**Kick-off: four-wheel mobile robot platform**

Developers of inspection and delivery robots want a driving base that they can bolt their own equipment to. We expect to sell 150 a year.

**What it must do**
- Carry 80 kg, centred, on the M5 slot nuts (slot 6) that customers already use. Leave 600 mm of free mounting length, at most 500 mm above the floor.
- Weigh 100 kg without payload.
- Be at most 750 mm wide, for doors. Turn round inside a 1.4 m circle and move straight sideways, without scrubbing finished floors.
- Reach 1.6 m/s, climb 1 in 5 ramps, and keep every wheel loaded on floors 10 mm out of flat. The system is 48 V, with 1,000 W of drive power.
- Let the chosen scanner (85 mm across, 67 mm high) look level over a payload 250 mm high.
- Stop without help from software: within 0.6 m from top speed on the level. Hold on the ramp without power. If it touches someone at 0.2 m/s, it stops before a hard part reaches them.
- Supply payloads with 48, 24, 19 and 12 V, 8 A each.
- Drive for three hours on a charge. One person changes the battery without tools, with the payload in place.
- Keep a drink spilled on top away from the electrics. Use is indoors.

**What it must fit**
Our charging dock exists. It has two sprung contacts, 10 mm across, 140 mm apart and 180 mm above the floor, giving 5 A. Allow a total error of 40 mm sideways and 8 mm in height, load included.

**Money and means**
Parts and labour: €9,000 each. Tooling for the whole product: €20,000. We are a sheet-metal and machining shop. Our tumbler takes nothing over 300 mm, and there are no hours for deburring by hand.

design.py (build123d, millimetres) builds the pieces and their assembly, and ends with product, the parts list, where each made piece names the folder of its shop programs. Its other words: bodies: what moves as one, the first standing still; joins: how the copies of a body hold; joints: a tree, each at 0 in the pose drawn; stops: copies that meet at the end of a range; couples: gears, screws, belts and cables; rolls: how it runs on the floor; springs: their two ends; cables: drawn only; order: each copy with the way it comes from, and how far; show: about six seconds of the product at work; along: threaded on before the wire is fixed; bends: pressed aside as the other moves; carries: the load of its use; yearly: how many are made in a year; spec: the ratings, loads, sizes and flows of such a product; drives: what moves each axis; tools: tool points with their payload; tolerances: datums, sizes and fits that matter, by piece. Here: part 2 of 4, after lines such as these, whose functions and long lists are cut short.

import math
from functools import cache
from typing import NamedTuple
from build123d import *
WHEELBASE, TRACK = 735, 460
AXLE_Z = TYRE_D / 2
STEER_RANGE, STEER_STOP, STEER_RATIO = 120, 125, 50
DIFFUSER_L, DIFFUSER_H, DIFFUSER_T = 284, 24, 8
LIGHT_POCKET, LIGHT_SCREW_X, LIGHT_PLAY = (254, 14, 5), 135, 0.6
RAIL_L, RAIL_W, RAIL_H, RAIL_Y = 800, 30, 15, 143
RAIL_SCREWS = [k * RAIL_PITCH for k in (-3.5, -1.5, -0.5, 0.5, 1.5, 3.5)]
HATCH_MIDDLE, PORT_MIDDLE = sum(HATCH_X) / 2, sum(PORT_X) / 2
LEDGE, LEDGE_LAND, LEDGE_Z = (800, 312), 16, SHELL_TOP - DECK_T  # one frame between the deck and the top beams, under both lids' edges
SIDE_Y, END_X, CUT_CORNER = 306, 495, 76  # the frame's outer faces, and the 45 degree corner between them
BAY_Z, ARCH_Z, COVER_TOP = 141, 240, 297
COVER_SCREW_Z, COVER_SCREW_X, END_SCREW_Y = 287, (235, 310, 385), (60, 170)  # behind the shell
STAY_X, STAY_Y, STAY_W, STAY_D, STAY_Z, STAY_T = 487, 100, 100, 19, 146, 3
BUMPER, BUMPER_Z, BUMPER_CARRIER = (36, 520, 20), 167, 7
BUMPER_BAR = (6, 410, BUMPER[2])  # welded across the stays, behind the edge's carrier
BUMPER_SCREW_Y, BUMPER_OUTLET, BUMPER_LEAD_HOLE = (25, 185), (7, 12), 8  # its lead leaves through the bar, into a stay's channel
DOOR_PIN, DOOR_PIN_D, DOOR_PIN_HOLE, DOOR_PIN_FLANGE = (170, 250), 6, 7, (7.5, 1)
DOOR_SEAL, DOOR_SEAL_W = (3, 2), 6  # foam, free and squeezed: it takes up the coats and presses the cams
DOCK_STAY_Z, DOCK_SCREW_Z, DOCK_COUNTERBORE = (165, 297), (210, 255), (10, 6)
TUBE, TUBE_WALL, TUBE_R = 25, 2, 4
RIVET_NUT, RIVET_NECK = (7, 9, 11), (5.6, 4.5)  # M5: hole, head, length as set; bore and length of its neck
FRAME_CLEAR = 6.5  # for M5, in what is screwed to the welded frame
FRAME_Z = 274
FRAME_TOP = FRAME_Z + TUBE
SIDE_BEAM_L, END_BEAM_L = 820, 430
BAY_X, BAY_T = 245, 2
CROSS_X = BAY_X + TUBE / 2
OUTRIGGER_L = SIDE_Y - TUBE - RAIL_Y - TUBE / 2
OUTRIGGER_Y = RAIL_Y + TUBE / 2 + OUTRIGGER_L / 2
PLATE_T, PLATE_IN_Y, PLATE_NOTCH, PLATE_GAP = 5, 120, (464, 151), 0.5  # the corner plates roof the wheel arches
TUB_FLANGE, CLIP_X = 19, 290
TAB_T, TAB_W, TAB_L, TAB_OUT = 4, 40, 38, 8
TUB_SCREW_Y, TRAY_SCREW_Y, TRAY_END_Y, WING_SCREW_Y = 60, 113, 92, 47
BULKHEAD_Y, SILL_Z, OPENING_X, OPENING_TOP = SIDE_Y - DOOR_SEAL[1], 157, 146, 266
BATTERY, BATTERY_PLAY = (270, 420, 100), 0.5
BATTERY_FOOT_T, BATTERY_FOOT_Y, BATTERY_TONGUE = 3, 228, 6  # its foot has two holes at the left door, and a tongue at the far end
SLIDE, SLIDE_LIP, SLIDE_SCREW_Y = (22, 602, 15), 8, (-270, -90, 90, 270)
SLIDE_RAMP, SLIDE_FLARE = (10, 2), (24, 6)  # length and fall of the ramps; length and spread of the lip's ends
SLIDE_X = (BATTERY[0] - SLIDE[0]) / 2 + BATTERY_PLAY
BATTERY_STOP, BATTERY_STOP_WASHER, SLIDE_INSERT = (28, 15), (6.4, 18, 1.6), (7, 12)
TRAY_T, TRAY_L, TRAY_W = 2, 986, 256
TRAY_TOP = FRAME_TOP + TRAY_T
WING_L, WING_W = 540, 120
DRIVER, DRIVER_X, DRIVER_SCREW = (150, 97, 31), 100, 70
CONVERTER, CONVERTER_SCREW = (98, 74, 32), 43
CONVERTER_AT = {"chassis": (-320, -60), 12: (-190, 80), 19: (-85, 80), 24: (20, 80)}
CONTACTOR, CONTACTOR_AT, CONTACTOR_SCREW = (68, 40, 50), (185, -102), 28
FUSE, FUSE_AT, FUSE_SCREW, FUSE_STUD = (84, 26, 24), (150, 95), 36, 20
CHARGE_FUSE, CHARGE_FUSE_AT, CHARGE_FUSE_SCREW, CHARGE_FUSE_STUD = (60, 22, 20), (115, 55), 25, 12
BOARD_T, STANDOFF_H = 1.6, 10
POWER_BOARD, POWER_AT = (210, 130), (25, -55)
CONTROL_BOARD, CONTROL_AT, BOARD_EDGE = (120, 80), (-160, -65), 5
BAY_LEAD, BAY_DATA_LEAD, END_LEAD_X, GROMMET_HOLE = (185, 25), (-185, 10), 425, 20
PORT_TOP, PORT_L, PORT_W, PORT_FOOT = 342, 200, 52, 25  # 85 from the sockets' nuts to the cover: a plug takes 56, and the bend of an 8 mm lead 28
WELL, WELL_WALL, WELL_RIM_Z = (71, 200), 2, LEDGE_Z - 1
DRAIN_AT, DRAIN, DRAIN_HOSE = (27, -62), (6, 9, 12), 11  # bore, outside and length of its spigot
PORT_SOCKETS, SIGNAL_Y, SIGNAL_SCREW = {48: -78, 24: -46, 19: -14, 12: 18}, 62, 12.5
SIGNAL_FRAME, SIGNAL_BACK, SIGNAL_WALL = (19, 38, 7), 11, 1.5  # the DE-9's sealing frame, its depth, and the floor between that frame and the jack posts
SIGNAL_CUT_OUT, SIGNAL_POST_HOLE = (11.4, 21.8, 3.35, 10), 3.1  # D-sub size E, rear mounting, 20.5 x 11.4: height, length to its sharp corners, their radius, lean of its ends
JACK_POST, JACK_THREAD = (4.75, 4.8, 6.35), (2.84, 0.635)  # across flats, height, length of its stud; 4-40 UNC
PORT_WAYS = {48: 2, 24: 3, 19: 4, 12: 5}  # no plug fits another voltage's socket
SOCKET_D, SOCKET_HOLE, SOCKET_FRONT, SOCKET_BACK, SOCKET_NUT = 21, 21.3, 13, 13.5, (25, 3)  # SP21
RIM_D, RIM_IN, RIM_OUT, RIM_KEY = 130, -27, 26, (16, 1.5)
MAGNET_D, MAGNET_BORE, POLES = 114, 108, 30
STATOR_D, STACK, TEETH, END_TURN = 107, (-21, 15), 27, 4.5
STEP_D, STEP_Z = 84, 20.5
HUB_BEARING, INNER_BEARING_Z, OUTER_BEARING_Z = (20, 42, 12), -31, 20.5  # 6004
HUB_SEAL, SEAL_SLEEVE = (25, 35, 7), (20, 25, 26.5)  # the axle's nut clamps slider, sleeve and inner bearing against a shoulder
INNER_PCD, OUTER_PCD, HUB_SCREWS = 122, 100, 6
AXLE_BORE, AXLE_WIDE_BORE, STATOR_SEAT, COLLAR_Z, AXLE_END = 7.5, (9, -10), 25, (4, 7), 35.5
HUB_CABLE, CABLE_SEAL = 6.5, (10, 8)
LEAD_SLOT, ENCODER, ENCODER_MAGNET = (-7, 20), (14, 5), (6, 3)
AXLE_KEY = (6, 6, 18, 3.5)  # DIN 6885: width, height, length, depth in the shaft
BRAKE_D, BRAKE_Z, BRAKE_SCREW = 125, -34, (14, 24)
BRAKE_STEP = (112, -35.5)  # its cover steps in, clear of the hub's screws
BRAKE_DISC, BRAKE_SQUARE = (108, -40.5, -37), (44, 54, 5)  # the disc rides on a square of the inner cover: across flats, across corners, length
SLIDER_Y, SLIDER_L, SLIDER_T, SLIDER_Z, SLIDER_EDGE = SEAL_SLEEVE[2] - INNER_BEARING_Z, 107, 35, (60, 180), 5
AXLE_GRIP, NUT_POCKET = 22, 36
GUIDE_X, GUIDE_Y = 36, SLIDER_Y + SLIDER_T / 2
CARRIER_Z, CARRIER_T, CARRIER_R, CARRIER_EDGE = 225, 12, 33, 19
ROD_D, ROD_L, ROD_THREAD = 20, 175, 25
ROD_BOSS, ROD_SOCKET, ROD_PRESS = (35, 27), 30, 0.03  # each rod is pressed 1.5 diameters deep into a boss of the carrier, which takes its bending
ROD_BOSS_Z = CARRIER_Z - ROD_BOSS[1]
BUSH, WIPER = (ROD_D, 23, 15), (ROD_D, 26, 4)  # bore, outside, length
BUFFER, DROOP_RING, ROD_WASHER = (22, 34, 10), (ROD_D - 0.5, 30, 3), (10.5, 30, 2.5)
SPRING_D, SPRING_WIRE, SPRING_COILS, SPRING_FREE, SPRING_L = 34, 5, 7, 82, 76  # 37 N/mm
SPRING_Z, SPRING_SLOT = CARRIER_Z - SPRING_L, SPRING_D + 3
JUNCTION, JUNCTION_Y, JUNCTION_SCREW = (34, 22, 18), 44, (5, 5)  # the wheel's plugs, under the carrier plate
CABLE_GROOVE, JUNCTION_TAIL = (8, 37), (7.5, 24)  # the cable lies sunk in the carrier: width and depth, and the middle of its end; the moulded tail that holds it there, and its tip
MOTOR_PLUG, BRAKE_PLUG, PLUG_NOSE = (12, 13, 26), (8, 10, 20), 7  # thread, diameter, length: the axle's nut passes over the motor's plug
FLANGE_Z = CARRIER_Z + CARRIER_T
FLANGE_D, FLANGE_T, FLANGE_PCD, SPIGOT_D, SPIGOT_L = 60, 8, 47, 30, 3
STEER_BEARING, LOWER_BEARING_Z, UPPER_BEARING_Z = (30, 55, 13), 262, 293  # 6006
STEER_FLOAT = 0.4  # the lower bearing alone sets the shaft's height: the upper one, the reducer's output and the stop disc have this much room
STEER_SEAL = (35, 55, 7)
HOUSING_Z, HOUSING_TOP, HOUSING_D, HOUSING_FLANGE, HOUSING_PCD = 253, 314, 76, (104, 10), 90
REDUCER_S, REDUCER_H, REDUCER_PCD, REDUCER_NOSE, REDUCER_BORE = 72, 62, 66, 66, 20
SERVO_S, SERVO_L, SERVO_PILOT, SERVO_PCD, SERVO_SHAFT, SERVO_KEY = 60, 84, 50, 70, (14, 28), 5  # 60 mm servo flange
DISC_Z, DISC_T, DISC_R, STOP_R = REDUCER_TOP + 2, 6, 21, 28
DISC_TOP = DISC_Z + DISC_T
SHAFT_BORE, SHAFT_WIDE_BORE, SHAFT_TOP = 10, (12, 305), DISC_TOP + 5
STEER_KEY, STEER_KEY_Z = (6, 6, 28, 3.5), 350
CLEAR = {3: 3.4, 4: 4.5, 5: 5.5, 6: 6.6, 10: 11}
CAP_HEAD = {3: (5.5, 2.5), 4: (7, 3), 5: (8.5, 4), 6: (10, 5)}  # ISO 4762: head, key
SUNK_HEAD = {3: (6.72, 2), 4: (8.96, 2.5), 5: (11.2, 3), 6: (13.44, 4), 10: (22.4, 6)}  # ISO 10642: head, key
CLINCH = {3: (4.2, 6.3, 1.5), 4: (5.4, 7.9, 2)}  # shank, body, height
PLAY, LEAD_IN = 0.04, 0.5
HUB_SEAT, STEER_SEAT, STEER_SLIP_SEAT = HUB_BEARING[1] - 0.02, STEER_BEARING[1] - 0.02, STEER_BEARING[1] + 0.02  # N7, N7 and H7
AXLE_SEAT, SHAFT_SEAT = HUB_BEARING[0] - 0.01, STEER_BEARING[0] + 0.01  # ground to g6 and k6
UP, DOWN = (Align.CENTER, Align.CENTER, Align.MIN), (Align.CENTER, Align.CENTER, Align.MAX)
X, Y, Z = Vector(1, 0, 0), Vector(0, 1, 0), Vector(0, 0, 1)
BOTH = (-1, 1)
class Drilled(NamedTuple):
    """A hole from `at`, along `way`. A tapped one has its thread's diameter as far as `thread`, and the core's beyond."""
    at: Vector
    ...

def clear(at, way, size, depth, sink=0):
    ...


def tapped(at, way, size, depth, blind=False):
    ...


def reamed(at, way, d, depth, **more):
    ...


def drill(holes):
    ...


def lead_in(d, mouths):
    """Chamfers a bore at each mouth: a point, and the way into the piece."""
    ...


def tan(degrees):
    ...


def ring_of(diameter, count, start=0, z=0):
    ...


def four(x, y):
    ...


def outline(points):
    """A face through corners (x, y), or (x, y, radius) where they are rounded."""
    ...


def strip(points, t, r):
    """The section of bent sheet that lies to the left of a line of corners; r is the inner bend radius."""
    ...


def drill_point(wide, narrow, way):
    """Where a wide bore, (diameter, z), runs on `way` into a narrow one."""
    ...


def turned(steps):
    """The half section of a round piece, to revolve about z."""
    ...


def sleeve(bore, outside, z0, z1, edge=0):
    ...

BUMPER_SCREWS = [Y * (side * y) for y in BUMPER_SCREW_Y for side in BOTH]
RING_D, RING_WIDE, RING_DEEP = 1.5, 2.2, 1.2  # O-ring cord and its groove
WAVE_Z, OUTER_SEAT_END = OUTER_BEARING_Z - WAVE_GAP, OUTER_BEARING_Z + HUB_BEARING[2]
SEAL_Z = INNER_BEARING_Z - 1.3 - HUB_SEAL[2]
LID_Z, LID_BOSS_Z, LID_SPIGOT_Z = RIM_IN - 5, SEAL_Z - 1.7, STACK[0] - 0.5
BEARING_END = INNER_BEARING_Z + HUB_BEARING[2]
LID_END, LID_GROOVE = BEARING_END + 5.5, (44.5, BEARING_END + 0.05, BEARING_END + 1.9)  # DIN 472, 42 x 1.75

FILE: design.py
LID_BORE = [(HUB_SEAT, LID_END, 0.5), (HUB_SEAT, INNER_BEARING_Z), (HUB_SEAL[1], INNER_BEARING_Z, 0.5), (HUB_SEAL[1], SEAL_Z), (HUB_SEAL[0] + 2, SEAL_Z), (HUB_SEAL[0] + 2, LID_BOSS_Z)]
LID_BACK = [(BRAKE_SQUARE[1], LID_BOSS_Z, LEAD_IN), (BRAKE_SQUARE[1], LID_Z), (RIM_D - 0.4, LID_Z, 0.5), (RIM_D - 0.4, RIM_IN)]
LID_SPIGOT = [(MAGNET_D - PLAY, RIM_IN), (MAGNET_D - PLAY, LID_SPIGOT_Z, 0.5)]
LID_DISH = (52, MAGNET_BORE)  # room for the end windings; the spigot stays outside the stator's teeth
LID_RING_Z = (RIM_IN + LID_SPIGOT_Z) / 2


def inner_cover_holes():
    return [clear(p, Z, 4, RIM_IN - LID_Z) for p in ring_of(INNER_PCD, HUB_SCREWS, 30, LID_Z)]


def make_inner_cover():
    dish = [(LID_DISH[1], LID_SPIGOT_Z), (LID_DISH[1], RIM_IN), (LID_DISH[0], RIM_IN), (LID_DISH[0], LID_END)]
    with BuildPart() as cover:
        revolve(turned(LID_BORE + LID_BACK + LID_SPIGOT + dish), Axis.Z)
        revolve(sleeve(MAGNET_D - 2 * RING_DEEP, MAGNET_D, LID_RING_Z - RING_WIDE / 2, LID_RING_Z + RING_WIDE / 2), Axis.Z, mode=Mode.SUBTRACT)
        revolve(sleeve(HUB_SEAL[1], *LID_GROOVE), Axis.Z, mode=Mode.SUBTRACT)
        with BuildSketch(Plane.XY.offset(LID_BOSS_Z)):  # the square for the brake's disc
            Circle(BRAKE_SQUARE[1])
            Rectangle(BRAKE_SQUARE[0], BRAKE_SQUARE[0], mode=Mode.SUBTRACT)
        extrude(amount=BRAKE_SQUARE[2], mode=Mode.SUBTRACT)
        drill(inner_cover_holes())
    return cover.part


RIM_BORE = [(MAGNET_D, RIM_IN, 0.8), (MAGNET_D, STACK[1]), (MAGNET_BORE, STACK[1]), (MAGNET_BORE, STEP_Z), (STEP_D, STEP_Z), (STEP_D, RIM_OUT, 0.8)]


def rotor_ring_holes():
    outer = [tapped(p, -Z, 4, RIM_OUT - STEP_Z) for p in ring_of(OUTER_PCD, HUB_SCREWS, z=RIM_OUT)]
    return outer + [tapped(p, Z, 4, 9, blind=True) for p in ring_of(INNER_PCD, HUB_SCREWS, 30, RIM_IN)]


def make_rotor_ring():
    """The rim, and the magnets' back iron."""
    with BuildPart() as ring:
        revolve(turned(RIM_BORE + [(RIM_D, RIM_OUT, 0.5), (RIM_D, RIM_IN, 0.5)]), Axis.Z)
        revolve(sleeve(RIM_D - 2 * RIM_KEY[1], RIM_D, -RIM_KEY[0] / 2, RIM_KEY[0] / 2), Axis.Z, mode=Mode.SUBTRACT)
        drill(rotor_ring_holes())
    return ring.part


def make_magnet_ring():
    with BuildPart() as magnets:
        with BuildSketch(Plane.XY.offset(STACK[0])):
            Circle(MAGNET_D / 2 - 0.05)
            Circle(MAGNET_BORE / 2, mode=Mode.SUBTRACT)
            with PolarLocations(MAGNET_BORE / 2, POLES):
                Rectangle(4, 0.8, mode=Mode.SUBTRACT)
        extrude(amount=STACK[1] - STACK[0])
    return magnets.part


YOKE, TOOTH_W, SHOE_T = (64, 76), 5, 2


def stator_teeth():
    with BuildSketch() as teeth:
        with PolarLocations((YOKE[1] + STATOR_D) / 4 - 1, TEETH):
            Rectangle((STATOR_D - YOKE[1]) / 2, TOOTH_W)
    return teeth.sketch


def make_stator():
    """Laminations on an aluminium cup, open toward the lead."""
    with BuildPart() as stator:
        with BuildSketch(Plane.XY.offset(STACK[0])):
            Circle(STATOR_D / 2)
            Circle(STATOR_D / 2 - SHOE_T, mode=Mode.SUBTRACT)
            with PolarLocations(STATOR_D / 2, TEETH, 180 / TEETH):
                Rectangle(3 * SHOE_T, 2, mode=Mode.SUBTRACT)
            add(stator_teeth())
            Circle(YOKE[1] / 2)
            Circle(YOKE[0] / 2, mode=Mode.SUBTRACT)
        extrude(amount=STACK[1] - STACK[0])
        web = STACK[1] - 5
        revolve(turned([(STATOR_SEAT, COLLAR_Z[1], 0.5), (36, COLLAR_Z[1]), (36, web), (YOKE[0], web), (YOKE[0], STACK[1]), (33, STACK[1]), (33, WAVE_Z - 0.5), (STATOR_SEAT, WAVE_Z - 0.5)]), Axis.Z)
    return stator.part


def make_windings():
    inner, outer = YOKE[1] / 2 + 0.3, STATOR_D / 2 - SHOE_T - 1.5
    with BuildPart() as coil:
        with BuildSketch(Plane.YZ.offset(inner + 0.5)):
            with Locations((0, STACK[0] + (STACK[1] - STACK[0]) / 2)):
                SlotOverall(STACK[1] - STACK[0] + 2 * END_TURN, 8.6, rotation=90)
        extrude(amount=outer - inner - 1)
    with BuildPart() as windings:
        with PolarLocations(0, TEETH):
            add(coil.part)
        revolve(sleeve(2 * inner, 2 * outer + 1, STACK[0] - 1, STACK[1] + 1), Axis.Z)
        extrude(Pos(0, 0, STACK[0]) * stator_teeth(), amount=STACK[1] - STACK[0], mode=Mode.SUBTRACT)
    return windings.part


AXLE_NUT_Z = -(SLIDER_Y + AXLE_GRIP)
AXLE_TAIL, AXLE_RELIEF, AXLE_KEY_Z = AXLE_NUT_Z - 14, (13.6, AXLE_NUT_Z - 2, AXLE_NUT_Z + 1), -SLIDER_Y - AXLE_GRIP / 2 + 1
AXLE_INBOARD = [(16, AXLE_TAIL, 1.2), (16, AXLE_RELIEF[2]), (AXLE_SEAT, AXLE_RELIEF[2], LEAD_IN), (AXLE_SEAT, BEARING_END),
                (STATOR_SEAT, BEARING_END, 0.3), (STATOR_SEAT, COLLAR_Z[0]), (30, COLLAR_Z[0], 0.3)]
AXLE_OUTBOARD = [(30, COLLAR_Z[1], 0.3), (STATOR_SEAT, COLLAR_Z[1]), (STATOR_SEAT, WAVE_Z, 0.5), (AXLE_SEAT, WAVE_Z), (AXLE_SEAT, AXLE_END, 0.5)]
AXLE_POCKET = [(ENCODER[0] + 0.1, AXLE_END), (ENCODER[0] + 0.1, AXLE_END - ENCODER[1]), (AXLE_WIDE_BORE[0], AXLE_END - ENCODER[1])]
AXLE_BORES = [*drill_point(AXLE_WIDE_BORE, AXLE_BORE, -1), (AXLE_BORE, AXLE_TAIL + CABLE_SEAL[1]), (CABLE_SEAL[0], AXLE_TAIL + CABLE_SEAL[1]), (CABLE_SEAL[0], AXLE_TAIL, LEAD_IN)]
AXLE_KEY_FLOOR = HUB_BEARING[0] / 2 - AXLE_KEY[3]


def keyway(plane, width, z, length):
    """A round-ended keyway whose floor lies on `plane`, along z."""
    with BuildSketch(plane) as slot:
        with Locations(plane.to_local_coords(plane.origin + Z * z)):
            SlotOverall(length, width, rotation=90)
    return slot.sketch


def make_axle():
    """The stator's seat is knurled; the inboard end has an M16 x 1.5 thread."""
    with BuildPart() as axle:
        revolve(turned(AXLE_INBOARD + AXLE_OUTBOARD + AXLE_POCKET + AXLE_BORES), Axis.Z)
        revolve(sleeve(AXLE_RELIEF[0], STATOR_SEAT, *AXLE_RELIEF[1:]), Axis.Z, mode=Mode.SUBTRACT)
        extrude(keyway(Plane.YZ.offset(AXLE_KEY_FLOOR), AXLE_KEY[0], AXLE_KEY_Z, AXLE_KEY[2]), amount=10, mode=Mode.SUBTRACT)
        extrude(keyway(Plane.YZ, AXLE_BORE, *LEAD_SLOT), amount=20, mode=Mode.SUBTRACT)  # the motor's leads come out here
    return axle.part


def make_encoder():
    with BuildPart() as encoder:
        Cylinder(ENCODER[0] / 2, ENCODER[1], align=DOWN)
        Box(5, 4, 1, align=UP)
    return encoder.part


def make_magnet(d, high):
    with BuildPart() as magnet:
        Cylinder(d / 2, high, align=UP)
    return magnet.part


BRAKE_THREADS = [(Vector(x, y, -SLIDER_Y), Z, 5, 12) for x, y in four(*BRAKE_SCREW)]


def make_brake_body():
    """Coil, springs, armature and cover, centred on the seal's sleeve. Two screws in its back free it for towing."""
    (d, z0, z1), bore, mouth = BRAKE_DISC, SEAL_SLEEVE[1] + 0.1, BRAKE_SQUARE[1] + 2
    with BuildPart() as body:
        revolve(turned([(bore, -SLIDER_Y, LEAD_IN), (BRAKE_D, -SLIDER_Y, 1), (BRAKE_D, BRAKE_STEP[1], 1), BRAKE_STEP, (BRAKE_STEP[0], BRAKE_Z), (mouth, BRAKE_Z, LEAD_IN),
                        (mouth, z1 + 0.1), (d + 2, z1 + 0.1), (d + 2, z0 - 0.1), (mouth, z0 - 0.1), (mouth, LID_BOSS_Z - 1), (bore, LID_BOSS_Z - 1, LEAD_IN)]), Axis.Z)
        drill([Drilled(*thread) for thread in BRAKE_THREADS])
        drill([Drilled(Vector(side * 10, -BRAKE_D / 2 + 10, -SLIDER_Y), Z, 4, 3) for side in BOTH])
    return body.part


def make_brake_disc():
    (d, z0, z1), (flats, corners, _) = BRAKE_DISC, BRAKE_SQUARE
    with BuildPart() as disc:
        with BuildSketch(Plane.XY.offset(z0)):
            Circle(d / 2)
            with BuildSketch(mode=Mode.PRIVATE) as square:
                Rectangle(flats + 0.2, flats + 0.2)
                Circle(corners / 2 + 0.3, mode=Mode.INTERSECT)
            add(square.sketch, mode=Mode.SUBTRACT)
        extrude(amount=z1 - z0)
        chamfer(disc.faces().sort_by(Axis.Z)[-1].inner_wires()[0].edges(), LEAD_IN)
    return disc.part


# ======================================================================== Carrier and suspension

SLIDER_FOOT, SLIDER_TOP, SPRING_SEAT = (z - AXLE_Z for z in (*SLIDER_Z, SPRING_Z))
SLIDER_KEYWAY = AXLE_KEY_FLOOR + AXLE_KEY[1] + 0.3
GUIDES = [(side * GUIDE_X, GUIDE_Y) for side in BOTH]


def slider_face_holes():
    axle = reamed((0, -SLIDER_T / 2, 0), Y, HUB_BEARING[0], SLIDER_T)
    return [axle, *[clear((x, -SLIDER_T / 2, z), Y, 5, SLIDER_T) for x, z in four(*BRAKE_SCREW)]]


def slider_top_holes():
    """Each rod's bore is reamed through, so that its two bushes are in line."""
    guides = [reamed((x, 0, SLIDER_TOP), -Z, BUSH[1], SLIDER_TOP - SLIDER_FOOT) for x, _ in GUIDES]
    return [*guides, tapped((0, 0, SPRING_SEAT), -Z, 6, BUFFER[2] + 2, blind=True)]


def make_slider():
    """The origin is on the axle, between the rods. The spring stands in a slot between the upper bushes."""
    mouths = [(Vector(x, 0, z), way) for x, _ in GUIDES for z, way in ((SLIDER_TOP, -Z), (SLIDER_FOOT, Z))]
    with BuildPart() as slider:
        with Locations(Z * SLIDER_FOOT):
            Box(SLIDER_L, SLIDER_T, SLIDER_TOP - SLIDER_FOOT, align=UP)
        chamfer(slider.edges().filter_by(Axis.Z), SLIDER_EDGE)
        with Locations(Z * SPRING_SEAT):
            Box(SPRING_SLOT, SLIDER_T, SLIDER_TOP - SPRING_SEAT, align=UP, mode=Mode.SUBTRACT)
        drill(slider_face_holes() + slider_top_holes() + [Drilled(at, way, *WIPER[1:]) for at, way in mouths])
        with Locations(Plane(Y * (SLIDER_T / 2), z_dir=-Y)):
            Cylinder(NUT_POCKET / 2, SLIDER_T - AXLE_GRIP, align=UP, mode=Mode.SUBTRACT)
        Box(SLIDER_KEYWAY, SLIDER_T, AXLE_KEY[0], align=(Align.MIN, Align.CENTER, Align.CENTER), mode=Mode.SUBTRACT)
        lead_in(HUB_BEARING[0], [(-Y * (SLIDER_T / 2), Y)])
        lead_in(WIPER[1], mouths)
        lead_in(BUSH[1], [(at + way * WIPER[2], way) for at, way in mouths])
    return slider.part


ROD_THREADS = [(Vector(), Z, 10, ROD_THREAD), (Z * ROD_L, -Z, 10, ROD_THREAD)]


def make_guide_rod():
    with BuildPart() as rod:
        revolve(turned([(0, 0), (ROD_D - PLAY, 0, LEAD_IN), (ROD_D - PLAY, ROD_L, LEAD_IN), (0, ROD_L)]), Axis.Z)
        drill([Drilled(*thread) for thread in ROD_THREADS])
    return rod.part


def make_buffer():
    """It also centres its end of the spring."""
    d, high, stud = BUFFER
    with BuildPart() as buffer:
        revolve(turned([(0, -stud), (6, -stud, 0.6), (6, 0), (d, 0), (d, high, 2), (0, high)]), Axis.Z)
    return buffer.part


FLANGE_SCREWS, FLANGE_DOWEL = ring_of(FLANGE_PCD, 4, 45), (FLANGE_PCD / 2, 0)
JUNCTION_SCREWS = [(side * JUNCTION_SCREW[0], JUNCTION_Y + JUNCTION_SCREW[1]) for side in BOTH]
ROD_SEAT = ROD_D - PLAY - ROD_PRESS


def carrier_plan():
    half = [(CARRIER_R - 3, -CARRIER_R, CARRIER_R - 5), (GUIDE_X + CARRIER_EDGE + 4, GUIDE_Y + CARRIER_EDGE, CARRIER_EDGE)]
    return outline([*half, *[(-x, y, r) for x, y, r in half[::-1]]])


def carrier_holes():
    """From its underside; its top lies on z = 0. The flange's screws lie flush over the tyre."""
    screws = [clear(p - Z * CARRIER_T, Z, 6, CARRIER_T, sink=SUNK_HEAD[6][0]) for p in FLANGE_SCREWS]
    threads = [tapped((0, GUIDE_Y, -CARRIER_T), Z, 6, CARRIER_T), *[tapped((x, y, -CARRIER_T), Z, 3, CARRIER_T) for x, y in JUNCTION_SCREWS]]
    return [reamed((*FLANGE_DOWEL, -CARRIER_T), Z, 4, CARRIER_T), *screws, *threads]


def rod_screw_holes():
    return [clear((x, y, 0), -Z, 10, FLANGE_Z - ROD_BOSS_Z - ROD_SOCKET, sink=SUNK_HEAD[10][0]) for x, y in GUIDES]


def make_carrier_plate():
    mouths = [(Vector(x, y, ROD_BOSS_Z - FLANGE_Z), Z) for x, y in GUIDES]
    with BuildPart() as plate:
        extrude(carrier_plan(), amount=-CARRIER_T)
        with Locations(*[at for at, _ in mouths]):
            Cylinder(ROD_BOSS[0] / 2, ROD_BOSS[1], align=UP)
            Cylinder(ROD_SEAT / 2, ROD_SOCKET, align=UP, mode=Mode.SUBTRACT)
        Cylinder(SPIGOT_D / 2, CARRIER_T, align=DOWN, mode=Mode.SUBTRACT)
        with BuildSketch(Plane.XY.offset(-CARRIER_T)):
            SlotCenterPoint((0, CABLE_GROOVE[1] / 2), (0, CABLE_GROOVE[1]), CABLE_GROOVE[0])
        extrude(amount=CABLE_GROOVE[0], mode=Mode.SUBTRACT)
        lead_in(ROD_SEAT, mouths)
        lead_in(SPIGOT_D, [(Vector(), -Z)])
        drill(carrier_holes() + rod_screw_holes())
    return plate.part


JUNCTION_SOCKETS = [(Vector(side * JUNCTION[0] / 2, 0, -JUNCTION[2] / 2), -X * side, plug[0], PLUG_NOSE + 1) for side, plug in ((1, MOTOR_PLUG), (-1, BRAKE_PLUG))]


def make_wheel_junction():
    """Moulded on the end of the cable that goes up the steering shaft; its top lies on z = 0."""
    with BuildPart() as junction:
        Box(*JUNCTION, align=DOWN)
        fillet(junction.edges().filter_by(Axis.X).group_by(Axis.Z)[0], 3)
        with BuildSketch():
            with Locations((0, (JUNCTION_TAIL[1] + CABLE_GROOVE[1]) / 2 - JUNCTION_Y)):
                Rectangle(JUNCTION_TAIL[0], CABLE_GROOVE[1] - JUNCTION_TAIL[1])
        extrude(amount=JUNCTION_TAIL[0])
        drill([Drilled(*socket) for socket in JUNCTION_SOCKETS] + [clear((x, y - JUNCTION_Y, 0), -Z, 3, JUNCTION[2]) for x, y in JUNCTION_SCREWS])
    return junction.part


def make_plug(size):
    nose, d, long = size
    with BuildPart() as plug:
        revolve(turned([(0, -PLUG_NOSE), (nose, -PLUG_NOSE, 0.5), (nose, 0), (d, 0), (d, 0.6 * long), (d - 4, long), (0, long)]), Axis.Z)
    return plug.part


def make_coil_spring():
    with BuildPart() as spring:
        revolve(sleeve(SPRING_D - 2 * SPRING_WIRE, SPRING_D, 0, SPRING_L), Axis.Z)
    return spring.part


# ======================================================================== Steering: heights are above the floor

LOWER_END, UPPER_END = LOWER_BEARING_Z + STEER_BEARING[2], UPPER_BEARING_Z + STEER_BEARING[2]
PLATE_Z = FRAME_Z - PLATE_T
HOUSING_OUTSIDE = [(HOUSING_D, HOUSING_Z, 1), (HOUSING_D, PLATE_Z - HOUSING_FLANGE[1]), (HOUSING_FLANGE[0], PLATE_Z - HOUSING_FLANGE[1], 0.5), (HOUSING_FLANGE[0], PLATE_Z, 0.5),
                   (HOUSING_D - 0.1, PLATE_Z), (HOUSING_D - 0.1, HOUSING_TOP, 1)]
HOUSING_BORE = [(STEER_SLIP_SEAT, HOUSING_TOP, 0.5), (STEER_SLIP_SEAT, UPPER_BEARING_Z - STEER_FLOAT), (49, UPPER_BEARING_Z - STEER_FLOAT), (49, LOWER_END), (STEER_SEAT, LOWER_END),
                (STEER_SEAT, HOUSING_Z, 0.5)]
HOUSING_SCREWS, REDUCER_SCREWS = ring_of(HOUSING_PCD, 4, 45), ring_of(REDUCER_PCD, 4, 45)


def housing_holes():
    return [tapped(p + Z * PLATE_Z, -Z, 6, HOUSING_FLANGE[1]) for p in HOUSING_SCREWS] + [tapped(p + Z * HOUSING_TOP, -Z, 5, 12, blind=True) for p in REDUCER_SCREWS]


def make_steering_housing():
    with BuildPart() as housing:
        revolve(turned(HOUSING_OUTSIDE + HOUSING_BORE), Axis.Z)
        drill(housing_holes())
    return housing.part


SHAFT_FOOT = [(SPIGOT_D - PLAY, FLANGE_Z - SPIGOT_L, 0.5), (SPIGOT_D - PLAY, FLANGE_Z), (FLANGE_D, FLANGE_Z, 0.5)]
SHAFT_SEAT_END, SHAFT_MOUTH = UPPER_END + 4, 7  # the cable bends through the wide mouth
SHAFT_STEPS = [(FLANGE_D, FLANGE_Z + FLANGE_T, 0.5), (STEER_SEAL[0], FLANGE_Z + FLANGE_T), (STEER_SEAL[0], LOWER_BEARING_Z, 0.5), (SHAFT_SEAT, LOWER_BEARING_Z), (SHAFT_SEAT, SHAFT_SEAT_END, 0.5),
               (REDUCER_BORE - PLAY, SHAFT_SEAT_END), (REDUCER_BORE - PLAY, SHAFT_TOP, 0.5)]
BEARING_GROOVE = (28.6, UPPER_END + 0.05, UPPER_END + 1.65)  # DIN 471, 30 x 1.5
DISC_GROOVE = (19, DISC_TOP + STEER_FLOAT, DISC_TOP + STEER_FLOAT + 1.3)  # DIN 471, 20 x 1.2
SHAFT_BORES = [(SHAFT_BORE, SHAFT_TOP, 0.5), *drill_point(SHAFT_WIDE_BORE, SHAFT_BORE, 1)[::-1], (SHAFT_WIDE_BORE[0], FLANGE_Z - SPIGOT_L, SHAFT_MOUTH)]
KEY_FLOOR = REDUCER_BORE / 2 - STEER_KEY[3]
SHAFT_KEYWAYS = [(STEER_KEY_Z, STEER_KEY[2]), (SHAFT_TOP, 2 * (SHAFT_TOP - DISC_Z + 4))]  # middle and length


def shaft_holes():
    top = Z * (FLANGE_Z + FLANGE_T)
    return [tapped(p + top, -Z, 6, FLANGE_T) for p in FLANGE_SCREWS] + [reamed(Vector(FLANGE_DOWEL) + top, -Z, 4.05, FLANGE_T)]


def make_steering_shaft():
    """Hollow for the hub's cable. The upper keyway runs out at the top, and takes the stop disc's tongue."""
    with BuildPart() as shaft:
        revolve(turned(SHAFT_FOOT + SHAFT_STEPS + SHAFT_BORES), Axis.Z)
        for d, z0, z1 in (BEARING_GROOVE, DISC_GROOVE):
            revolve(sleeve(d, STEER_SEAL[0], z0, z1), Axis.Z, mode=Mode.SUBTRACT)
        for middle, length in SHAFT_KEYWAYS:
            extrude(keyway(Plane.XZ.offset(KEY_FLOOR), STEER_KEY[0], middle, length), amount=10, mode=Mode.SUBTRACT)
        drill(shaft_holes())
    return shaft.part


SPACER = (STEER_BEARING[0] + 0.2, 35, UPPER_BEARING_Z - LOWER_END)
SPACER_STEPS = [(SPACER[0], 0), (SPACER[1], 0, 0.3), (SPACER[1], SPACER[2], 0.3), (SPACER[0], SPACER[2], LEAD_IN)]


def make_bearing_spacer():
    """It goes on the shaft with its bore's chamfer leading."""
    with BuildPart() as spacer:
        revolve(turned(SPACER_STEPS), Axis.Z)
    return spacer.part


def make_stop_disc():
    """Its lug, toward -x, meets the stop screw's head after STEER_STOP degrees either way."""
    half = 180 - STEER_STOP - math.degrees(math.asin(CAP_HEAD[6][0] / 2 / STOP_R))
    with BuildPart() as disc:
        with BuildSketch():
            Circle(STOP_R + 5)
            add(outline([(0, 0), (-50, 50 * tan(half)), (-50, -50 * tan(half))]), mode=Mode.INTERSECT)
            Circle(DISC_R)
            with BuildSketch(mode=Mode.PRIVATE) as eye:
                Circle(REDUCER_BORE / 2 + 0.15)
                with Locations((0, -KEY_FLOOR - 0.2)):
                    Rectangle(STEER_KEY[0] - 0.3, 4, align=(Align.CENTER, Align.MAX), mode=Mode.SUBTRACT)
                fillet(eye.vertices().filter_by_position(Axis.Y, -REDUCER_BORE, -KEY_FLOOR), 0.3)
            add(eye.sketch, mode=Mode.SUBTRACT)
        extrude(amount=DISC_T / 2, both=True)
    return disc.part


SERVO_SCREWS = [(p.X, p.Y) for p in ring_of(SERVO_PCD, 4, 45)]
REDUCER_THREADS = [(Vector(STOP_R, 0, REDUCER_H), -Z, 6, 12), *[(Vector(REDUCER_NOSE, y, REDUCER_H / 2 + z), -X, 5, 12) for y, z in SERVO_SCREWS]]
CROWN_Z, INPUT_D = (REDUCER_H / 2 - 19, REDUCER_H / 2 - 11.3), 22


def make_reducer_case():
    """Its foot lies on z = 0, and the input looks toward +x."""
    with BuildPart() as case:
        with BuildSketch():
            RectangleRounded(REDUCER_S, REDUCER_S, 12)
        extrude(amount=REDUCER_H)
        with BuildSketch(Plane.YZ):
            with Locations((0, REDUCER_H / 2)):
                RectangleRounded(SERVO_S, SERVO_S, 5)
        extrude(amount=REDUCER_NOSE)
        Cylinder((STEER_SEAT - PLAY) / 2, 3, align=DOWN)
        revolve(turned([(0, -3), (35.1, -3), (35.1, CROWN_Z[0] - 0.1), (54, CROWN_Z[0] - 0.1), (54, CROWN_Z[1] + 0.1), (35.1, CROWN_Z[1] + 0.1), (35.1, REDUCER_H), (0, REDUCER_H)]), Axis.Z, mode=Mode.SUBTRACT)
        with Locations(Plane((REDUCER_NOSE, 0, REDUCER_H / 2), z_dir=-X)):
            Cylinder(INPUT_D / 2 + 0.05, REDUCER_NOSE - 17.75, align=UP, mode=Mode.SUBTRACT)
            Cylinder(SERVO_PILOT / 2, 4, align=UP, mode=Mode.SUBTRACT)
        with Locations(*[p + Z * REDUCER_H for p in REDUCER_SCREWS]):
            CounterBoreHole(CLEAR[5] / 2, 4.75, 11, REDUCER_H)
        drill([Drilled(*thread) for thread in REDUCER_THREADS])
    return case.part


def make_reducer_output():
    with BuildPart() as output:
        revolve(sleeve(REDUCER_BORE, 35, -2, DISC_Z - HOUSING_TOP, 0.3), Axis.Z)
        revolve(sleeve(REDUCER_BORE, 53, *CROWN_Z), Axis.Z)
        Box(STEER_KEY[0], KEY_FLOOR + STEER_KEY[1] + 0.3, 200, align=(Align.CENTER, Align.MAX, Align.CENTER), mode=Mode.SUBTRACT)
    return output.part


def make_reducer_input():
    """Along z, like the servo, from the servo's face."""
    with BuildPart() as coupling:
        d, deep, end = *SERVO_SHAFT, REDUCER_NOSE - 17.8
        revolve(turned([(d, 5), (INPUT_D, 5), (INPUT_D, end), (0, end), (0, deep), (d, deep)]), Axis.Z)
        Box(d / 2 + 2.3, SERVO_KEY, deep, align=(Align.MIN, Align.CENTER, Align.MIN), mode=Mode.SUBTRACT)
    return coupling.part


def make_servo_case():
    with BuildPart() as case:
        with BuildSketch():
            RectangleRounded(SERVO_S, SERVO_S, 5)
        extrude(amount=-SERVO_L)
        with BuildSketch(Plane.XY.offset(-7)):
            with Locations(*[(1.12 * x, 1.12 * y) for x, y in SERVO_SCREWS]):
                RectangleRounded(16, 16, 5)
        extrude(amount=-SERVO_L, mode=Mode.SUBTRACT)
        Cylinder(SERVO_PILOT / 2 - PLAY / 2, 3, align=UP)
        with Locations((0, SERVO_S / 2, 14 - SERVO_L)):
            Box(22, 12, 18)  # socket for phases and encoder
        with Locations(*SERVO_SCREWS):
            Cylinder(CLEAR[5] / 2, 14, mode=Mode.SUBTRACT)
        revolve(turned([(0, 3), (14.1, 3), (14.1, -11.9), (31, -11.9), (31, -50.1), (14.1, -50.1), (14.1, -60.1), (0, -60.1)]), Axis.Z, mode=Mode.SUBTRACT)
    return case.part


def make_servo_rotor():
    d, long = SERVO_SHAFT
    with BuildPart() as rotor:
        revolve(turned([(0, long), (d, long, 0.5), (d, -12), (30, -12), (30, -50), (d, -50), (d, -60), (0, -60)]), Axis.Z)
        extrude(keyway(Plane.YZ, SERVO_KEY, long - 12, 20), amount=d / 2 + 2)  # it comes with its key
    return rotor.part


# ======================================================================== Frame: tubes lie along x about their middles


def tube(length, holes):
    with BuildPart() as part:
        with BuildSketch(Plane.YZ):
            RectangleRounded(TUBE, TUBE, TUBE_R)
            RectangleRounded(TUBE - 2 * TUBE_WALL, TUBE - 2 * TUBE_WALL, TUBE_R - TUBE_WALL, mode=Mode.SUBTRACT)
        extrude(amount=length / 2, both=True)
        drill(holes)
    return part.part


def in_wall(x, face, aside=(0, 0, 0)):
    """For a rivet nut, countersunk so that its head lies flush."""
    return Drilled(X * x + face * (TUBE / 2) + Vector(aside), -face, RIVET_NUT[0], TUBE_WALL, sink=RIVET_NUT[1])


def vent(x=0):
    return Drilled(Vector(x, -TUBE / 2, 0), Y, 4, TUBE_WALL)


def cover_hole(x):
    return in_wall(x, Y, aside=(0, 0, COVER_SCREW_Z - FRAME_Z - TUBE / 2))


TUBES = {
    "main beam": (2 * (END_X - TUBE), [vent()]),
    "side beam": (SIDE_BEAM_L, [cover_hole(side * x) for x in COVER_SCREW_X for side in BOTH]),
    "end beam": (END_BEAM_L, [*[cover_hole(side * y) for y in END_SCREW_Y for side in BOTH], *[in_wall(side * TRAY_END_Y, Z) for side in BOTH]]),
    "cross beam": (2 * RAIL_Y - TUBE, [in_wall(side * y, face) for y, face in ((TRAY_SCREW_Y, Z), (TUB_SCREW_Y, -Z)) for side in BOTH]),
    "outrigger": (OUTRIGGER_L, [in_wall(0, -Z), *[in_wall(side * WING_SCREW_Y, Z) for side in BOTH]]),
    "post": (LEDGE_Z - TUBE - FRAME_TOP, [vent()]),
    "top beam": (RAIL_L, [*[in_wall(x, Z) for x in RAIL_SCREWS], *[in_wall(side * CLIP_X, Y) for side in BOTH]]),
    "dock stay": (DOCK_STAY_Z[1] - DOCK_STAY_Z[0], [in_wall(sum(DOCK_STAY_Z) / 2 - z, Z) for z in DOCK_SCREW_Z]),
}


def make_main_beam():
    return tube(*TUBES["main beam"])


def make_side_beam():
    return tube(*TUBES["side beam"])


def make_end_beam():
    return tube(*TUBES["end beam"])


def make_cross_beam():
    return tube(*TUBES["cross beam"])


def make_outrigger():
    return tube(*TUBES["outrigger"])


def make_post():
    return tube(*TUBES["post"])


def make_top_beam():
    return tube(*TUBES["top beam"])

def make_dock_stay():
    return tube(*TUBES["dock stay"])


def corner_plate_plan():
    """About the steering axis, +x toward the robot's end and +y outboard. It reaches from the tub to the covers, and is turned over for the other hand."""
    inner, end, side, (notch_x, notch_y) = BAY_X + TUB_FLANGE + PLATE_GAP, END_X - PLATE_GAP, SIDE_Y - PLATE_GAP, PLATE_NOTCH
    corners = [(inner, PLATE_IN_Y), (notch_x, PLATE_IN_Y), (notch_x, notch_y), (end, notch_y), (end, side - CUT_CORNER), (end - CUT_CORNER, side), (inner, side)]
    with BuildSketch() as plan:
        add(outline([(x - WHEELBASE / 2, y - TRACK / 2, 3) for x, y in corners]))
        with Locations(*HOUSING_SCREWS):
            Circle(CLEAR[6] / 2, mode=Mode.SUBTRACT)
    return plan.sketch


def make_corner_plate():
    with BuildPart() as plate:
        extrude(corner_plate_plan(), amount=PLATE_T / 2, both=True)
        Cylinder(HOUSING_D / 2, PLATE_T, mode=Mode.SUBTRACT)
        lead_in(HOUSING_D, [(Z * (side * PLATE_T / 2), -Z * side) for side in BOTH])
    return plate.part


def make_shell_tab():
    with BuildPart() as tab:
        with BuildSketch():
            with Locations((0, TAB_OUT - TAB_L / 2)):
                RectangleRounded(TAB_W, TAB_L, 3)
            Circle(FRAME_CLEAR / 2, mode=Mode.SUBTRACT)
        extrude(amount=TAB_T)
    return tab.part


def make_apron_stay():
    with BuildPart() as stay:
        with BuildSketch():
            add(strip([(STAY_D, STAY_W / 2), (0, STAY_W / 2), (0, -STAY_W / 2), (STAY_D, -STAY_W / 2)], STAY_T, STAY_T))
        extrude(amount=FRAME_Z - STAY_Z)
        drill([Drilled(Z * (BUMPER_Z - STAY_Z), X, BUMPER_LEAD_HOLE, STAY_T)])
    return stay.part


def bumper_bar_holes():
    """Its back lies on x = 0; it is alike at both ends."""
    return [clear(at, X, 4, BUMPER_BAR[0]) for at in BUMPER_SCREWS] + [Drilled(Y * (side * STAY_Y), X, BUMPER_LEAD_HOLE, BUMPER_BAR[0]) for side in BOTH]


def make_bumper_bar():
    with BuildPart() as bar:
        Box(*BUMPER_BAR, align=(Align.MIN, Align.CENTER, Align.CENTER))
        drill(bumper_bar_holes())
    return bar.part


# ======================================================================== Battery bay

TUB_SCREWS = four(CROSS_X, TUB_SCREW_Y) + four(CROSS_X, OUTRIGGER_Y)
SLIDE_SCREWS = [(side * SLIDE_X, y) for side in BOTH for y in SLIDE_SCREW_Y]
BATTERY_Z = BAY_Z + BAY_T + SLIDE[2]


def make_bay_tub():
    top, edge = FRAME_Z - BAY_T, BAY_X + TUB_FLANGE
    with BuildPart() as tub:
        with BuildSketch(Plane.XZ):
            add(strip([(-edge, top), (-BAY_X, top), (-BAY_X, BAY_Z), (BAY_X, BAY_Z), (BAY_X, top), (edge, top)], BAY_T, BAY_T))
        extrude(amount=BULKHEAD_Y - BAY_T, both=True)
        drill([Drilled(Vector(x, y, top), Z, FRAME_CLEAR, BAY_T) for x, y in TUB_SCREWS] + [clear((x, y, BAY_Z), Z, 5, BAY_T) for x, y in SLIDE_SCREWS])
    return tub.part


def make_bulkhead():
    with BuildPart() as bulkhead:
        with BuildSketch():
            add(outline([(-BAY_X, BAY_Z, 2 * BAY_T), (BAY_X, BAY_Z, 2 * BAY_T), (BAY_X, FRAME_Z), (-BAY_X, FRAME_Z)]))
            with Locations((0, (SILL_Z + OPENING_TOP) / 2)):
                RectangleRounded(2 * OPENING_X, OPENING_TOP - SILL_Z, 4, mode=Mode.SUBTRACT)
            with Locations(*[(side * DOOR_PIN[0], DOOR_PIN[1]) for side in BOTH]):
                Circle(DOOR_PIN_HOLE / 2, mode=Mode.SUBTRACT)
        extrude(amount=BAY_T)
    return bulkhead.part


def make_door_seal():
    with BuildPart() as seal:
        with BuildSketch(), Locations((0, (SILL_Z + OPENING_TOP) / 2)):
            RectangleRounded(2 * (OPENING_X + DOOR_SEAL_W), OPENING_TOP - SILL_Z + 2 * DOOR_SEAL_W, 4 + DOOR_SEAL_W)
            RectangleRounded(2 * OPENING_X, OPENING_TOP - SILL_Z, 4, mode=Mode.SUBTRACT)
        extrude(amount=DOOR_SEAL[0])
    return seal.part


def make_door_pin():
    flange, high = DOOR_PIN_FLANGE
    with BuildPart() as pin:
        revolve(turned([(0, 0), (flange, 0), (flange, high), (DOOR_PIN_D, high), (DOOR_PIN_D, 10, 1), (0, 10)]), Axis.Z)
    return pin.part


def slide_holes():
    """The origin is under the middle of the bearing face; the lip stands toward +x."""
    inserts = [Drilled(Vector(0, side * BATTERY_FOOT_Y, SLIDE[2]), -Z, SLIDE_INSERT[0], SLIDE[2]) for side in BOTH]
    return inserts + [tapped((0, y, SLIDE[2]), -Z, 5, SLIDE[2]) for y in SLIDE_SCREW_Y]


def slide_lip():
    """Its corners at one end."""
    inner, end = SLIDE[0] / 2, SLIDE[1] / 2 - SLIDE_RAMP[0]
    return [(inner, end - SLIDE_FLARE[0]), (inner + SLIDE_FLARE[1], end), (inner + SLIDE_LIP, end)]


def make_battery_slide():
    """Alike at both ends, so that it serves both sides."""
    (wide, long, high), (ramp, fall) = SLIDE, SLIDE_RAMP
    with BuildPart() as slide:
        with BuildSketch(Plane.YZ.offset(-wide / 2)):
            half = [(long / 2, 0), (long / 2, high - fall), (long / 2 - ramp, high)]
            add(outline([*half, *[(-y, z) for y, z in half[::-1]]]))
        extrude(amount=wide + SLIDE_LIP)
        with BuildSketch(Plane.XY.offset(high)):
            add(outline([*slide_lip(), *[(x, -y) for x, y in slide_lip()[::-1]]]))
        extrude(amount=SLIDE_LIP)
        drill(slide_holes())
    return slide.part


STOP_FRONT = BATTERY[1] / 2 + 1 - BATTERY_FOOT_Y
STOP_REBATE = (BATTERY_TONGUE - 1, BATTERY_FOOT_T + 0.3)


def battery_stop_holes():
    return [clear((side * SLIDE_X, 0, BATTERY_STOP[1]), -Z, 6, BATTERY_STOP[1]) for side in BOTH]


def make_battery_stop():
    """It lies across both slides; the battery's tongue runs home in its rebate, and is held down there."""
    with BuildPart() as stop:
        with Locations(Y * STOP_FRONT):
            Box(BATTERY[0], *BATTERY_STOP, align=(Align.CENTER, Align.MIN, Align.MIN))
            Box(BATTERY[0], *STOP_REBATE, align=(Align.CENTER, Align.MIN, Align.MIN), mode=Mode.SUBTRACT)
        drill(battery_stop_holes())
    return stop.part


BATTERY_PLUG, BATTERY_DATA_PLUG = (Vector(side * 90, -BATTERY[1] / 2 - 16, 65) for side in (1, -1))


def make_battery():
    """Grip, plugs and screws are all at the left door."""
    wide, long, high = BATTERY
    near, far = -BATTERY_FOOT_Y - 12, long / 2 + BATTERY_TONGUE
    with BuildPart() as battery:
        Box(wide, long, high, align=UP)
        fillet(battery.edges().filter_by(Axis.Y).group_by(Axis.Z)[-1], 6)
        with BuildSketch(Plane.YZ):
            add(outline([(near, 0), (far - 3, 0), (far, 1), (far, BATTERY_FOOT_T - 1), (far - 3, BATTERY_FOOT_T), (near, BATTERY_FOOT_T)]))
        extrude(amount=wide / 2, both=True)
        for at, size in ((BATTERY_PLUG, (36, 16, 16)), (BATTERY_DATA_PLUG, (12, 16, 12))):
            with Locations(at):
                Box(*size, align=(Align.CENTER, Align.MIN, Align.CENTER))
        with Locations((0, -long / 2, 60)):  # grip
            Box(120, 50, 12)
            with Locations((0, -9, 0)):
                Box(100, 18, 12, mode=Mode.SUBTRACT)
        drill([clear((side * SLIDE_X, -BATTERY_FOOT_Y, 0), Z, 6, BATTERY_FOOT_T) for side in BOTH])
    return battery.part


# ======================================================================== Electrics


def both_ends(at, reach):
    return [(at[0] + side * reach, at[1]) for side in BOTH]


def board_screws(size):
    return [(i * (size[0] / 2 - BOARD_EDGE), j * (size[1] / 2 - BOARD_EDGE)) for i in (-1, 0, 1) for j in BOTH]


TRAY_UNITS = [*[(at, CONVERTER_SCREW) for at in CONVERTER_AT.values()], (CONTACTOR_AT, CONTACTOR_SCREW), (FUSE_AT, FUSE_SCREW), (CHARGE_FUSE_AT, CHARGE_FUSE_SCREW)]
TRAY_NUTS = [p for at, reach in TRAY_UNITS for p in both_ends(at, reach)]
POWER_SCREWS, CONTROL_SCREWS = [*board_screws(POWER_BOARD), (0, 0)], board_screws(CONTROL_BOARD)
STANDOFFS = [(at[0] + x, at[1] + y) for at, screws in ((POWER_AT, POWER_SCREWS), (CONTROL_AT, CONTROL_SCREWS)) for x, y in screws]
PORT_SCREWS = [(CROSS_X, side * TRAY_SCREW_Y) for side in BOTH]
TRAY_SCREWS = [*[(-x, y) for x, y in PORT_SCREWS], *four(END_X - TUBE / 2, TRAY_END_Y)]
TRAY_DRAIN = (PORT_MIDDLE + DRAIN_AT[0], DRAIN_AT[1])
TRAY_LEADS = [BAY_LEAD, BAY_DATA_LEAD, *both_ends((0, 0), END_LEAD_X), TRAY_DRAIN]
WING_NUTS = both_ends((-DRIVER_X, 0), DRIVER_SCREW) + both_ends((DRIVER_X, 0), DRIVER_SCREW)


def plate_with(size, t, holes):
    with BuildPart() as plate:
        with BuildSketch():
            RectangleRounded(*size, 4)
            for places, d in holes:
                with Locations(*places):
                    Circle(d / 2, mode=Mode.SUBTRACT)
        extrude(amount=t)
    return plate.part


def make_centre_tray():
    return plate_with((TRAY_L, TRAY_W), TRAY_T, [(TRAY_SCREWS + PORT_SCREWS, FRAME_CLEAR), (TRAY_NUTS, CLINCH[4][0]), (STANDOFFS, CLINCH[3][0]), (TRAY_LEADS, GROMMET_HOLE)])


def make_driver_tray():
    return plate_with((WING_L, WING_W), TRAY_T, [(four(CROSS_X, WING_SCREW_Y), FRAME_CLEAR), (WING_NUTS, CLINCH[4][0])])


def make_power_board():
    return plate_with(POWER_BOARD, BOARD_T, [(POWER_SCREWS, 3.2)])


def make_control_board():
    return plate_with(CONTROL_BOARD, BOARD_T, [(CONTROL_SCREWS, 3.2)])


def make_light_board():
    return plate_with((DIFFUSER_L, DIFFUSER_H), BOARD_T, [(both_ends((0, 0), LIGHT_SCREW_X), 3.2)])


PORT_H = PORT_TOP - TRAY_TOP


def socket_holes():
    with BuildSketch() as holes:
        with Locations(*[(0, at) for at in PORT_SOCKETS.values()]):
            Circle(SOCKET_HOLE / 2)
    return holes.sketch


def make_port_bracket():
    y, top = PORT_L / 2, PORT_H - TRAY_T
    with BuildPart() as bracket:
        with BuildSketch(Plane.YZ):
            add(strip([(-y - PORT_FOOT, 0), (TRAY_T - y, 0), (TRAY_T - y, top), (y - TRAY_T, top), (y - TRAY_T, 0), (y + PORT_FOOT, 0)], TRAY_T, TRAY_T))
        extrude(amount=PORT_W / 2, both=True)
        with BuildSketch():
            add(socket_holes())
            with Locations((0, SIGNAL_Y)):  # the DE-9 passes, and sits in the well's floor
                RectangleRounded(SIGNAL_FRAME[0] + 2, SIGNAL_FRAME[1] + 2, 1)
            with Locations((0, -TRAY_SCREW_Y), (0, TRAY_SCREW_Y)):
                Circle(FRAME_CLEAR / 2)
        extrude(amount=PORT_H, mode=Mode.SUBTRACT)
    return bracket.part


def d_shape(high, long, radius, lean):
    short = long - 2 * high * tan(lean)
    return outline([(-high / 2, -long / 2, radius), (high / 2, -short / 2, radius), (high / 2, short / 2, radius), (-high / 2, long / 2, radius)])


def make_port_well():
    """It catches what passes the port cover, and a hose leads that down through the tray, behind the bay. The sockets clamp it on the bracket."""
    (long, wide), rim, (bore, spigot, spigot_l) = WELL, WELL_RIM_Z - PORT_TOP, DRAIN
    with BuildPart() as well:
        with BuildSketch():
            RectangleRounded(long, wide, 5)
        extrude(amount=rim)
        with BuildSketch(Plane.XY.offset(WELL_WALL)):
            RectangleRounded(long - 2 * WELL_WALL, wide - 2 * WELL_WALL, 5 - WELL_WALL)
        extrude(amount=rim, mode=Mode.SUBTRACT)
        with Locations((*DRAIN_AT, WELL_WALL)):
            Cylinder(spigot / 2, spigot_l + WELL_WALL, align=DOWN)
            Cylinder(bore / 2, spigot_l + WELL_WALL, align=DOWN, mode=Mode.SUBTRACT)
        with BuildSketch(), Locations((CROSS_X - PORT_MIDDLE, 0)):
            add(socket_holes())
            with Locations((0, SIGNAL_Y)):  # DE-9: the plug's shell passes the floor
                add(d_shape(*SIGNAL_CUT_OUT))
                with Locations((0, -SIGNAL_SCREW), (0, SIGNAL_SCREW)):
                    Circle(SIGNAL_POST_HOLE / 2)
        extrude(amount=WELL_WALL, mode=Mode.SUBTRACT)
        with Locations((CROSS_X - PORT_MIDDLE, SIGNAL_Y)):
            Box(SIGNAL_FRAME[0] + 0.6, SIGNAL_FRAME[1] + 0.6, WELL_WALL - SIGNAL_WALL, align=UP, mode=Mode.SUBTRACT)
    return well.part


def flanged_box(size, reach, fins=0):
    """A bought unit on a foot 3 thick, with a screw hole at each end."""
    long, wide, high = size
    with BuildPart() as unit:
        Box(long, wide, 3, align=UP)
        Box(2 * reach - 12, wide, high, align=UP)
        if fins:
            with Locations((0, 8, high)), GridLocations((2 * reach - 16) / fins, 0, fins, 1):
                Box(3, wide - 30, 10, mode=Mode.SUBTRACT)
        drill([clear((x, y, 0), Z, 4, 3) for x, y in both_ends((0, 0), reach)])
    return unit.part


DRIVER_PORTS = {"hub": -45, "steering": -20, "supply": 5, "bus in": 28, "bus out": 46}  # along its row of sockets
DRIVER_ROW, CONVERTER_ROW, SOCKET_H = -38, -28, 8


def make_driver():
    with BuildPart() as driver:
        add(flanged_box(DRIVER, DRIVER_SCREW, 14))
        with Locations(*[(x, DRIVER_ROW, DRIVER[2]) for x in DRIVER_PORTS.values()]):
            Box(15, 10, SOCKET_H, align=UP)
    return driver.part


def make_converter():
    with BuildPart() as converter:
        add(flanged_box(CONVERTER, CONVERTER_SCREW, 9))
        with Locations((0, CONVERTER_ROW, CONVERTER[2])):
            Box(60, 12, SOCKET_H, align=UP)
    return converter.part


def make_contactor():
    with BuildPart() as contactor:
        add(flanged_box(CONTACTOR, CONTACTOR_SCREW))
        with Locations(*[(x, 0, CONTACTOR[2]) for x in (-12, 12)]):
            Cylinder(5, SOCKET_H, align=UP)
        with Locations((0, 14, CONTACTOR[2])):
            Box(10, 6, SOCKET_H, align=UP)  # coil
    return contactor.part


def fuse_holder(size, reach, stud):
    with BuildPart() as fuse:
        add(flanged_box(size, reach))
        with Locations(*[(side * stud, 0, size[2]) for side in BOTH]):
            Cylinder(5, SOCKET_H, align=UP)
    return fuse.part


def make_main_fuse():
    return fuse_holder(FUSE, FUSE_SCREW, FUSE_STUD)


def make_charge_fuse():
    return fuse_holder(CHARGE_FUSE, CHARGE_FUSE_SCREW, CHARGE_FUSE_STUD)


def panel_socket(ways, live):
    """SP21; it comes from behind the panel, whose back lies on z = 0. A live one has sleeves in place of pins."""
    floor = SOCKET_FRONT - 2 if live else 1
    with BuildPart() as socket:
        revolve(turned([(0, -SOCKET_BACK), (14, -SOCKET_BACK), (14, -8.5), (SOCKET_D, -8.5), (SOCKET_D, -2.5), (26, -2.5), (26, 0), (SOCKET_D, 0), (SOCKET_D, SOCKET_FRONT), (17, SOCKET_FRONT), (17, floor),
                        (0, floor)]), Axis.Z)
        with Locations(*ring_of(11, ways, z=1)):
            Cylinder(1.25, SOCKET_FRONT - 3, align=UP, mode=Mode.SUBTRACT if live else Mode.ADD)
    return socket.part


def make_socket_cap():
    """The socket's rim bears on z = 0."""
    with BuildPart() as cap:
        revolve(turned([(0, 0), (SOCKET_D, 0), (SOCKET_D, -5), (SOCKET_D + 4, -5), (SOCKET_D + 4, 3, 1), (0, 3)]), Axis.Z)
    return cap.part


def make_power_socket(volts):
    return panel_socket(PORT_WAYS[volts], live=True)


def make_charge_socket():
    return panel_socket(2, live=False)


SIGNAL_THREADS = [(Vector(0, side * SIGNAL_SCREW, 0), -Z, JACK_THREAD[0], SIGNAL_FRAME[2] - 1) for side in BOTH]


def make_signal_socket():
    """Its frame seals against the floor from below, on z = 0."""
    with BuildPart() as socket:
        Box(*SIGNAL_FRAME, align=DOWN)
        Box(10, 18, SIGNAL_BACK, align=DOWN)
        extrude(d_shape(7.9, 17.3, 2.5, SIGNAL_CUT_OUT[3]), amount=6)
        drill([Drilled(*thread) for thread in SIGNAL_THREADS])
    return socket.part


def make_jack_post():
    """It holds the socket, and takes a screw of the plug, whose flange lands on it when it is home."""
    (flats, high, stud), d = JACK_POST, JACK_THREAD[0]
    with BuildPart() as post:
        with BuildSketch():
            RegularPolygon(flats / 2, 6, major_radius=False)
        extrude(amount=high)
        revolve(turned([(0, 0), (0, -stud), (d, -stud, 0.4), (d, 0)]), Axis.Z)
        drill([Drilled(Z * high, -Z, d, high - 1)])
    return post.part


SWITCH_NECK, SWITCH_BLOCK_Z, SWITCH_BACK, SWITCH_STUD = 19, 13, 47, (10, 8)  # behind the panel's face: thread, contact block from and to; the studs' place and length


def make_switch_collar():
    with BuildPart() as collar:
        revolve(turned([(0, -SWITCH_NECK), (22, -SWITCH_NECK), (22, 0), (29.5, 0), (29.5, 9, 1), (12.2, 9), (12.2, 6.1), (18.2, 6.1), (18.2, 3), (0, 3)]), Axis.Z)
    return collar.part


def make_switch_knob():
    with BuildPart() as knob:
        revolve(turned([(0, 3), (18, 3), (18, 6), (12, 6), (12, 9), (27, 9), (27, 11), (0, 11)]), Axis.Z)
        with BuildSketch(Plane.XY.offset(11)):
            SlotOverall(30, 8, rotation=90)
        extrude(amount=9)
    return knob.part


def make_switch_contacts():
    with BuildPart() as block:
        with Locations((0, 0, -SWITCH_BLOCK_Z)):
            Box(38, 29.5, SWITCH_BACK - SWITCH_BLOCK_Z, align=DOWN)
            fillet(block.edges().filter_by(Axis.Z), 2)
            Cylinder(11, SWITCH_NECK - SWITCH_BLOCK_Z, align=DOWN, mode=Mode.SUBTRACT)
        with Locations(*[(side * SWITCH_STUD[0], 0, -SWITCH_BACK) for side in BOTH]):
            Cylinder(5, SWITCH_STUD[1], align=DOWN)
    return block.part


STOP_D, STOP_NECK, STOP_PANEL, STOP_NUT = 16, 9.5, 3, (20, 4)  # 16 mm stop button: thread, its length, the panel, the fixing ring
STOP_COLLAR, STOP_HEAD, STOP_RISE, STOP_TRAVEL = (20, 5), (30, 11), 21, 4
STOP_DEEP, STOP_BLOCK, STOP_TAB, STOP_TAB_Y = 28, (8.8, 17.8), (2.8, 0.5, 6), 6.7  # two contact blocks, with solder tabs


def make_stop_collar():
    (d, high), bore = STOP_COLLAR, STOP_D - 2.6
    with BuildPart() as collar:
        revolve(turned([(0, -STOP_NECK), (STOP_D, -STOP_NECK), (STOP_D, 0), (d, 0), (d, high, 1), (bore, high), (bore, high - STOP_TRAVEL - 0.8), (0, high - STOP_TRAVEL - 0.8)]), Axis.Z)
    return collar.part


def make_stop_button():
    d, high = STOP_HEAD
    with BuildPart() as head:
        with Locations(Z * STOP_RISE):
            Cylinder(d / 2, high, align=DOWN)
        fillet(head.edges().group_by(Axis.Z)[-1], high / 2)
        fillet(head.edges().group_by(Axis.Z)[0], 1.5)
        with Locations(Z * (STOP_COLLAR[1] - 0.8)):
            Cylinder(STOP_D / 2 - 1.45, STOP_RISE - high, align=UP)
    return head.part


def make_stop_nut():
    d, high = STOP_NUT
    with BuildPart() as nut:
        with BuildSketch(Plane.XY.offset(-STOP_PANEL)):
            Circle(d / 2)
            with PolarLocations(d / 2, 12):
                Circle(1, mode=Mode.SUBTRACT)
            Circle(STOP_D / 2, mode=Mode.SUBTRACT)
        extrude(amount=-high)
    return nut.part
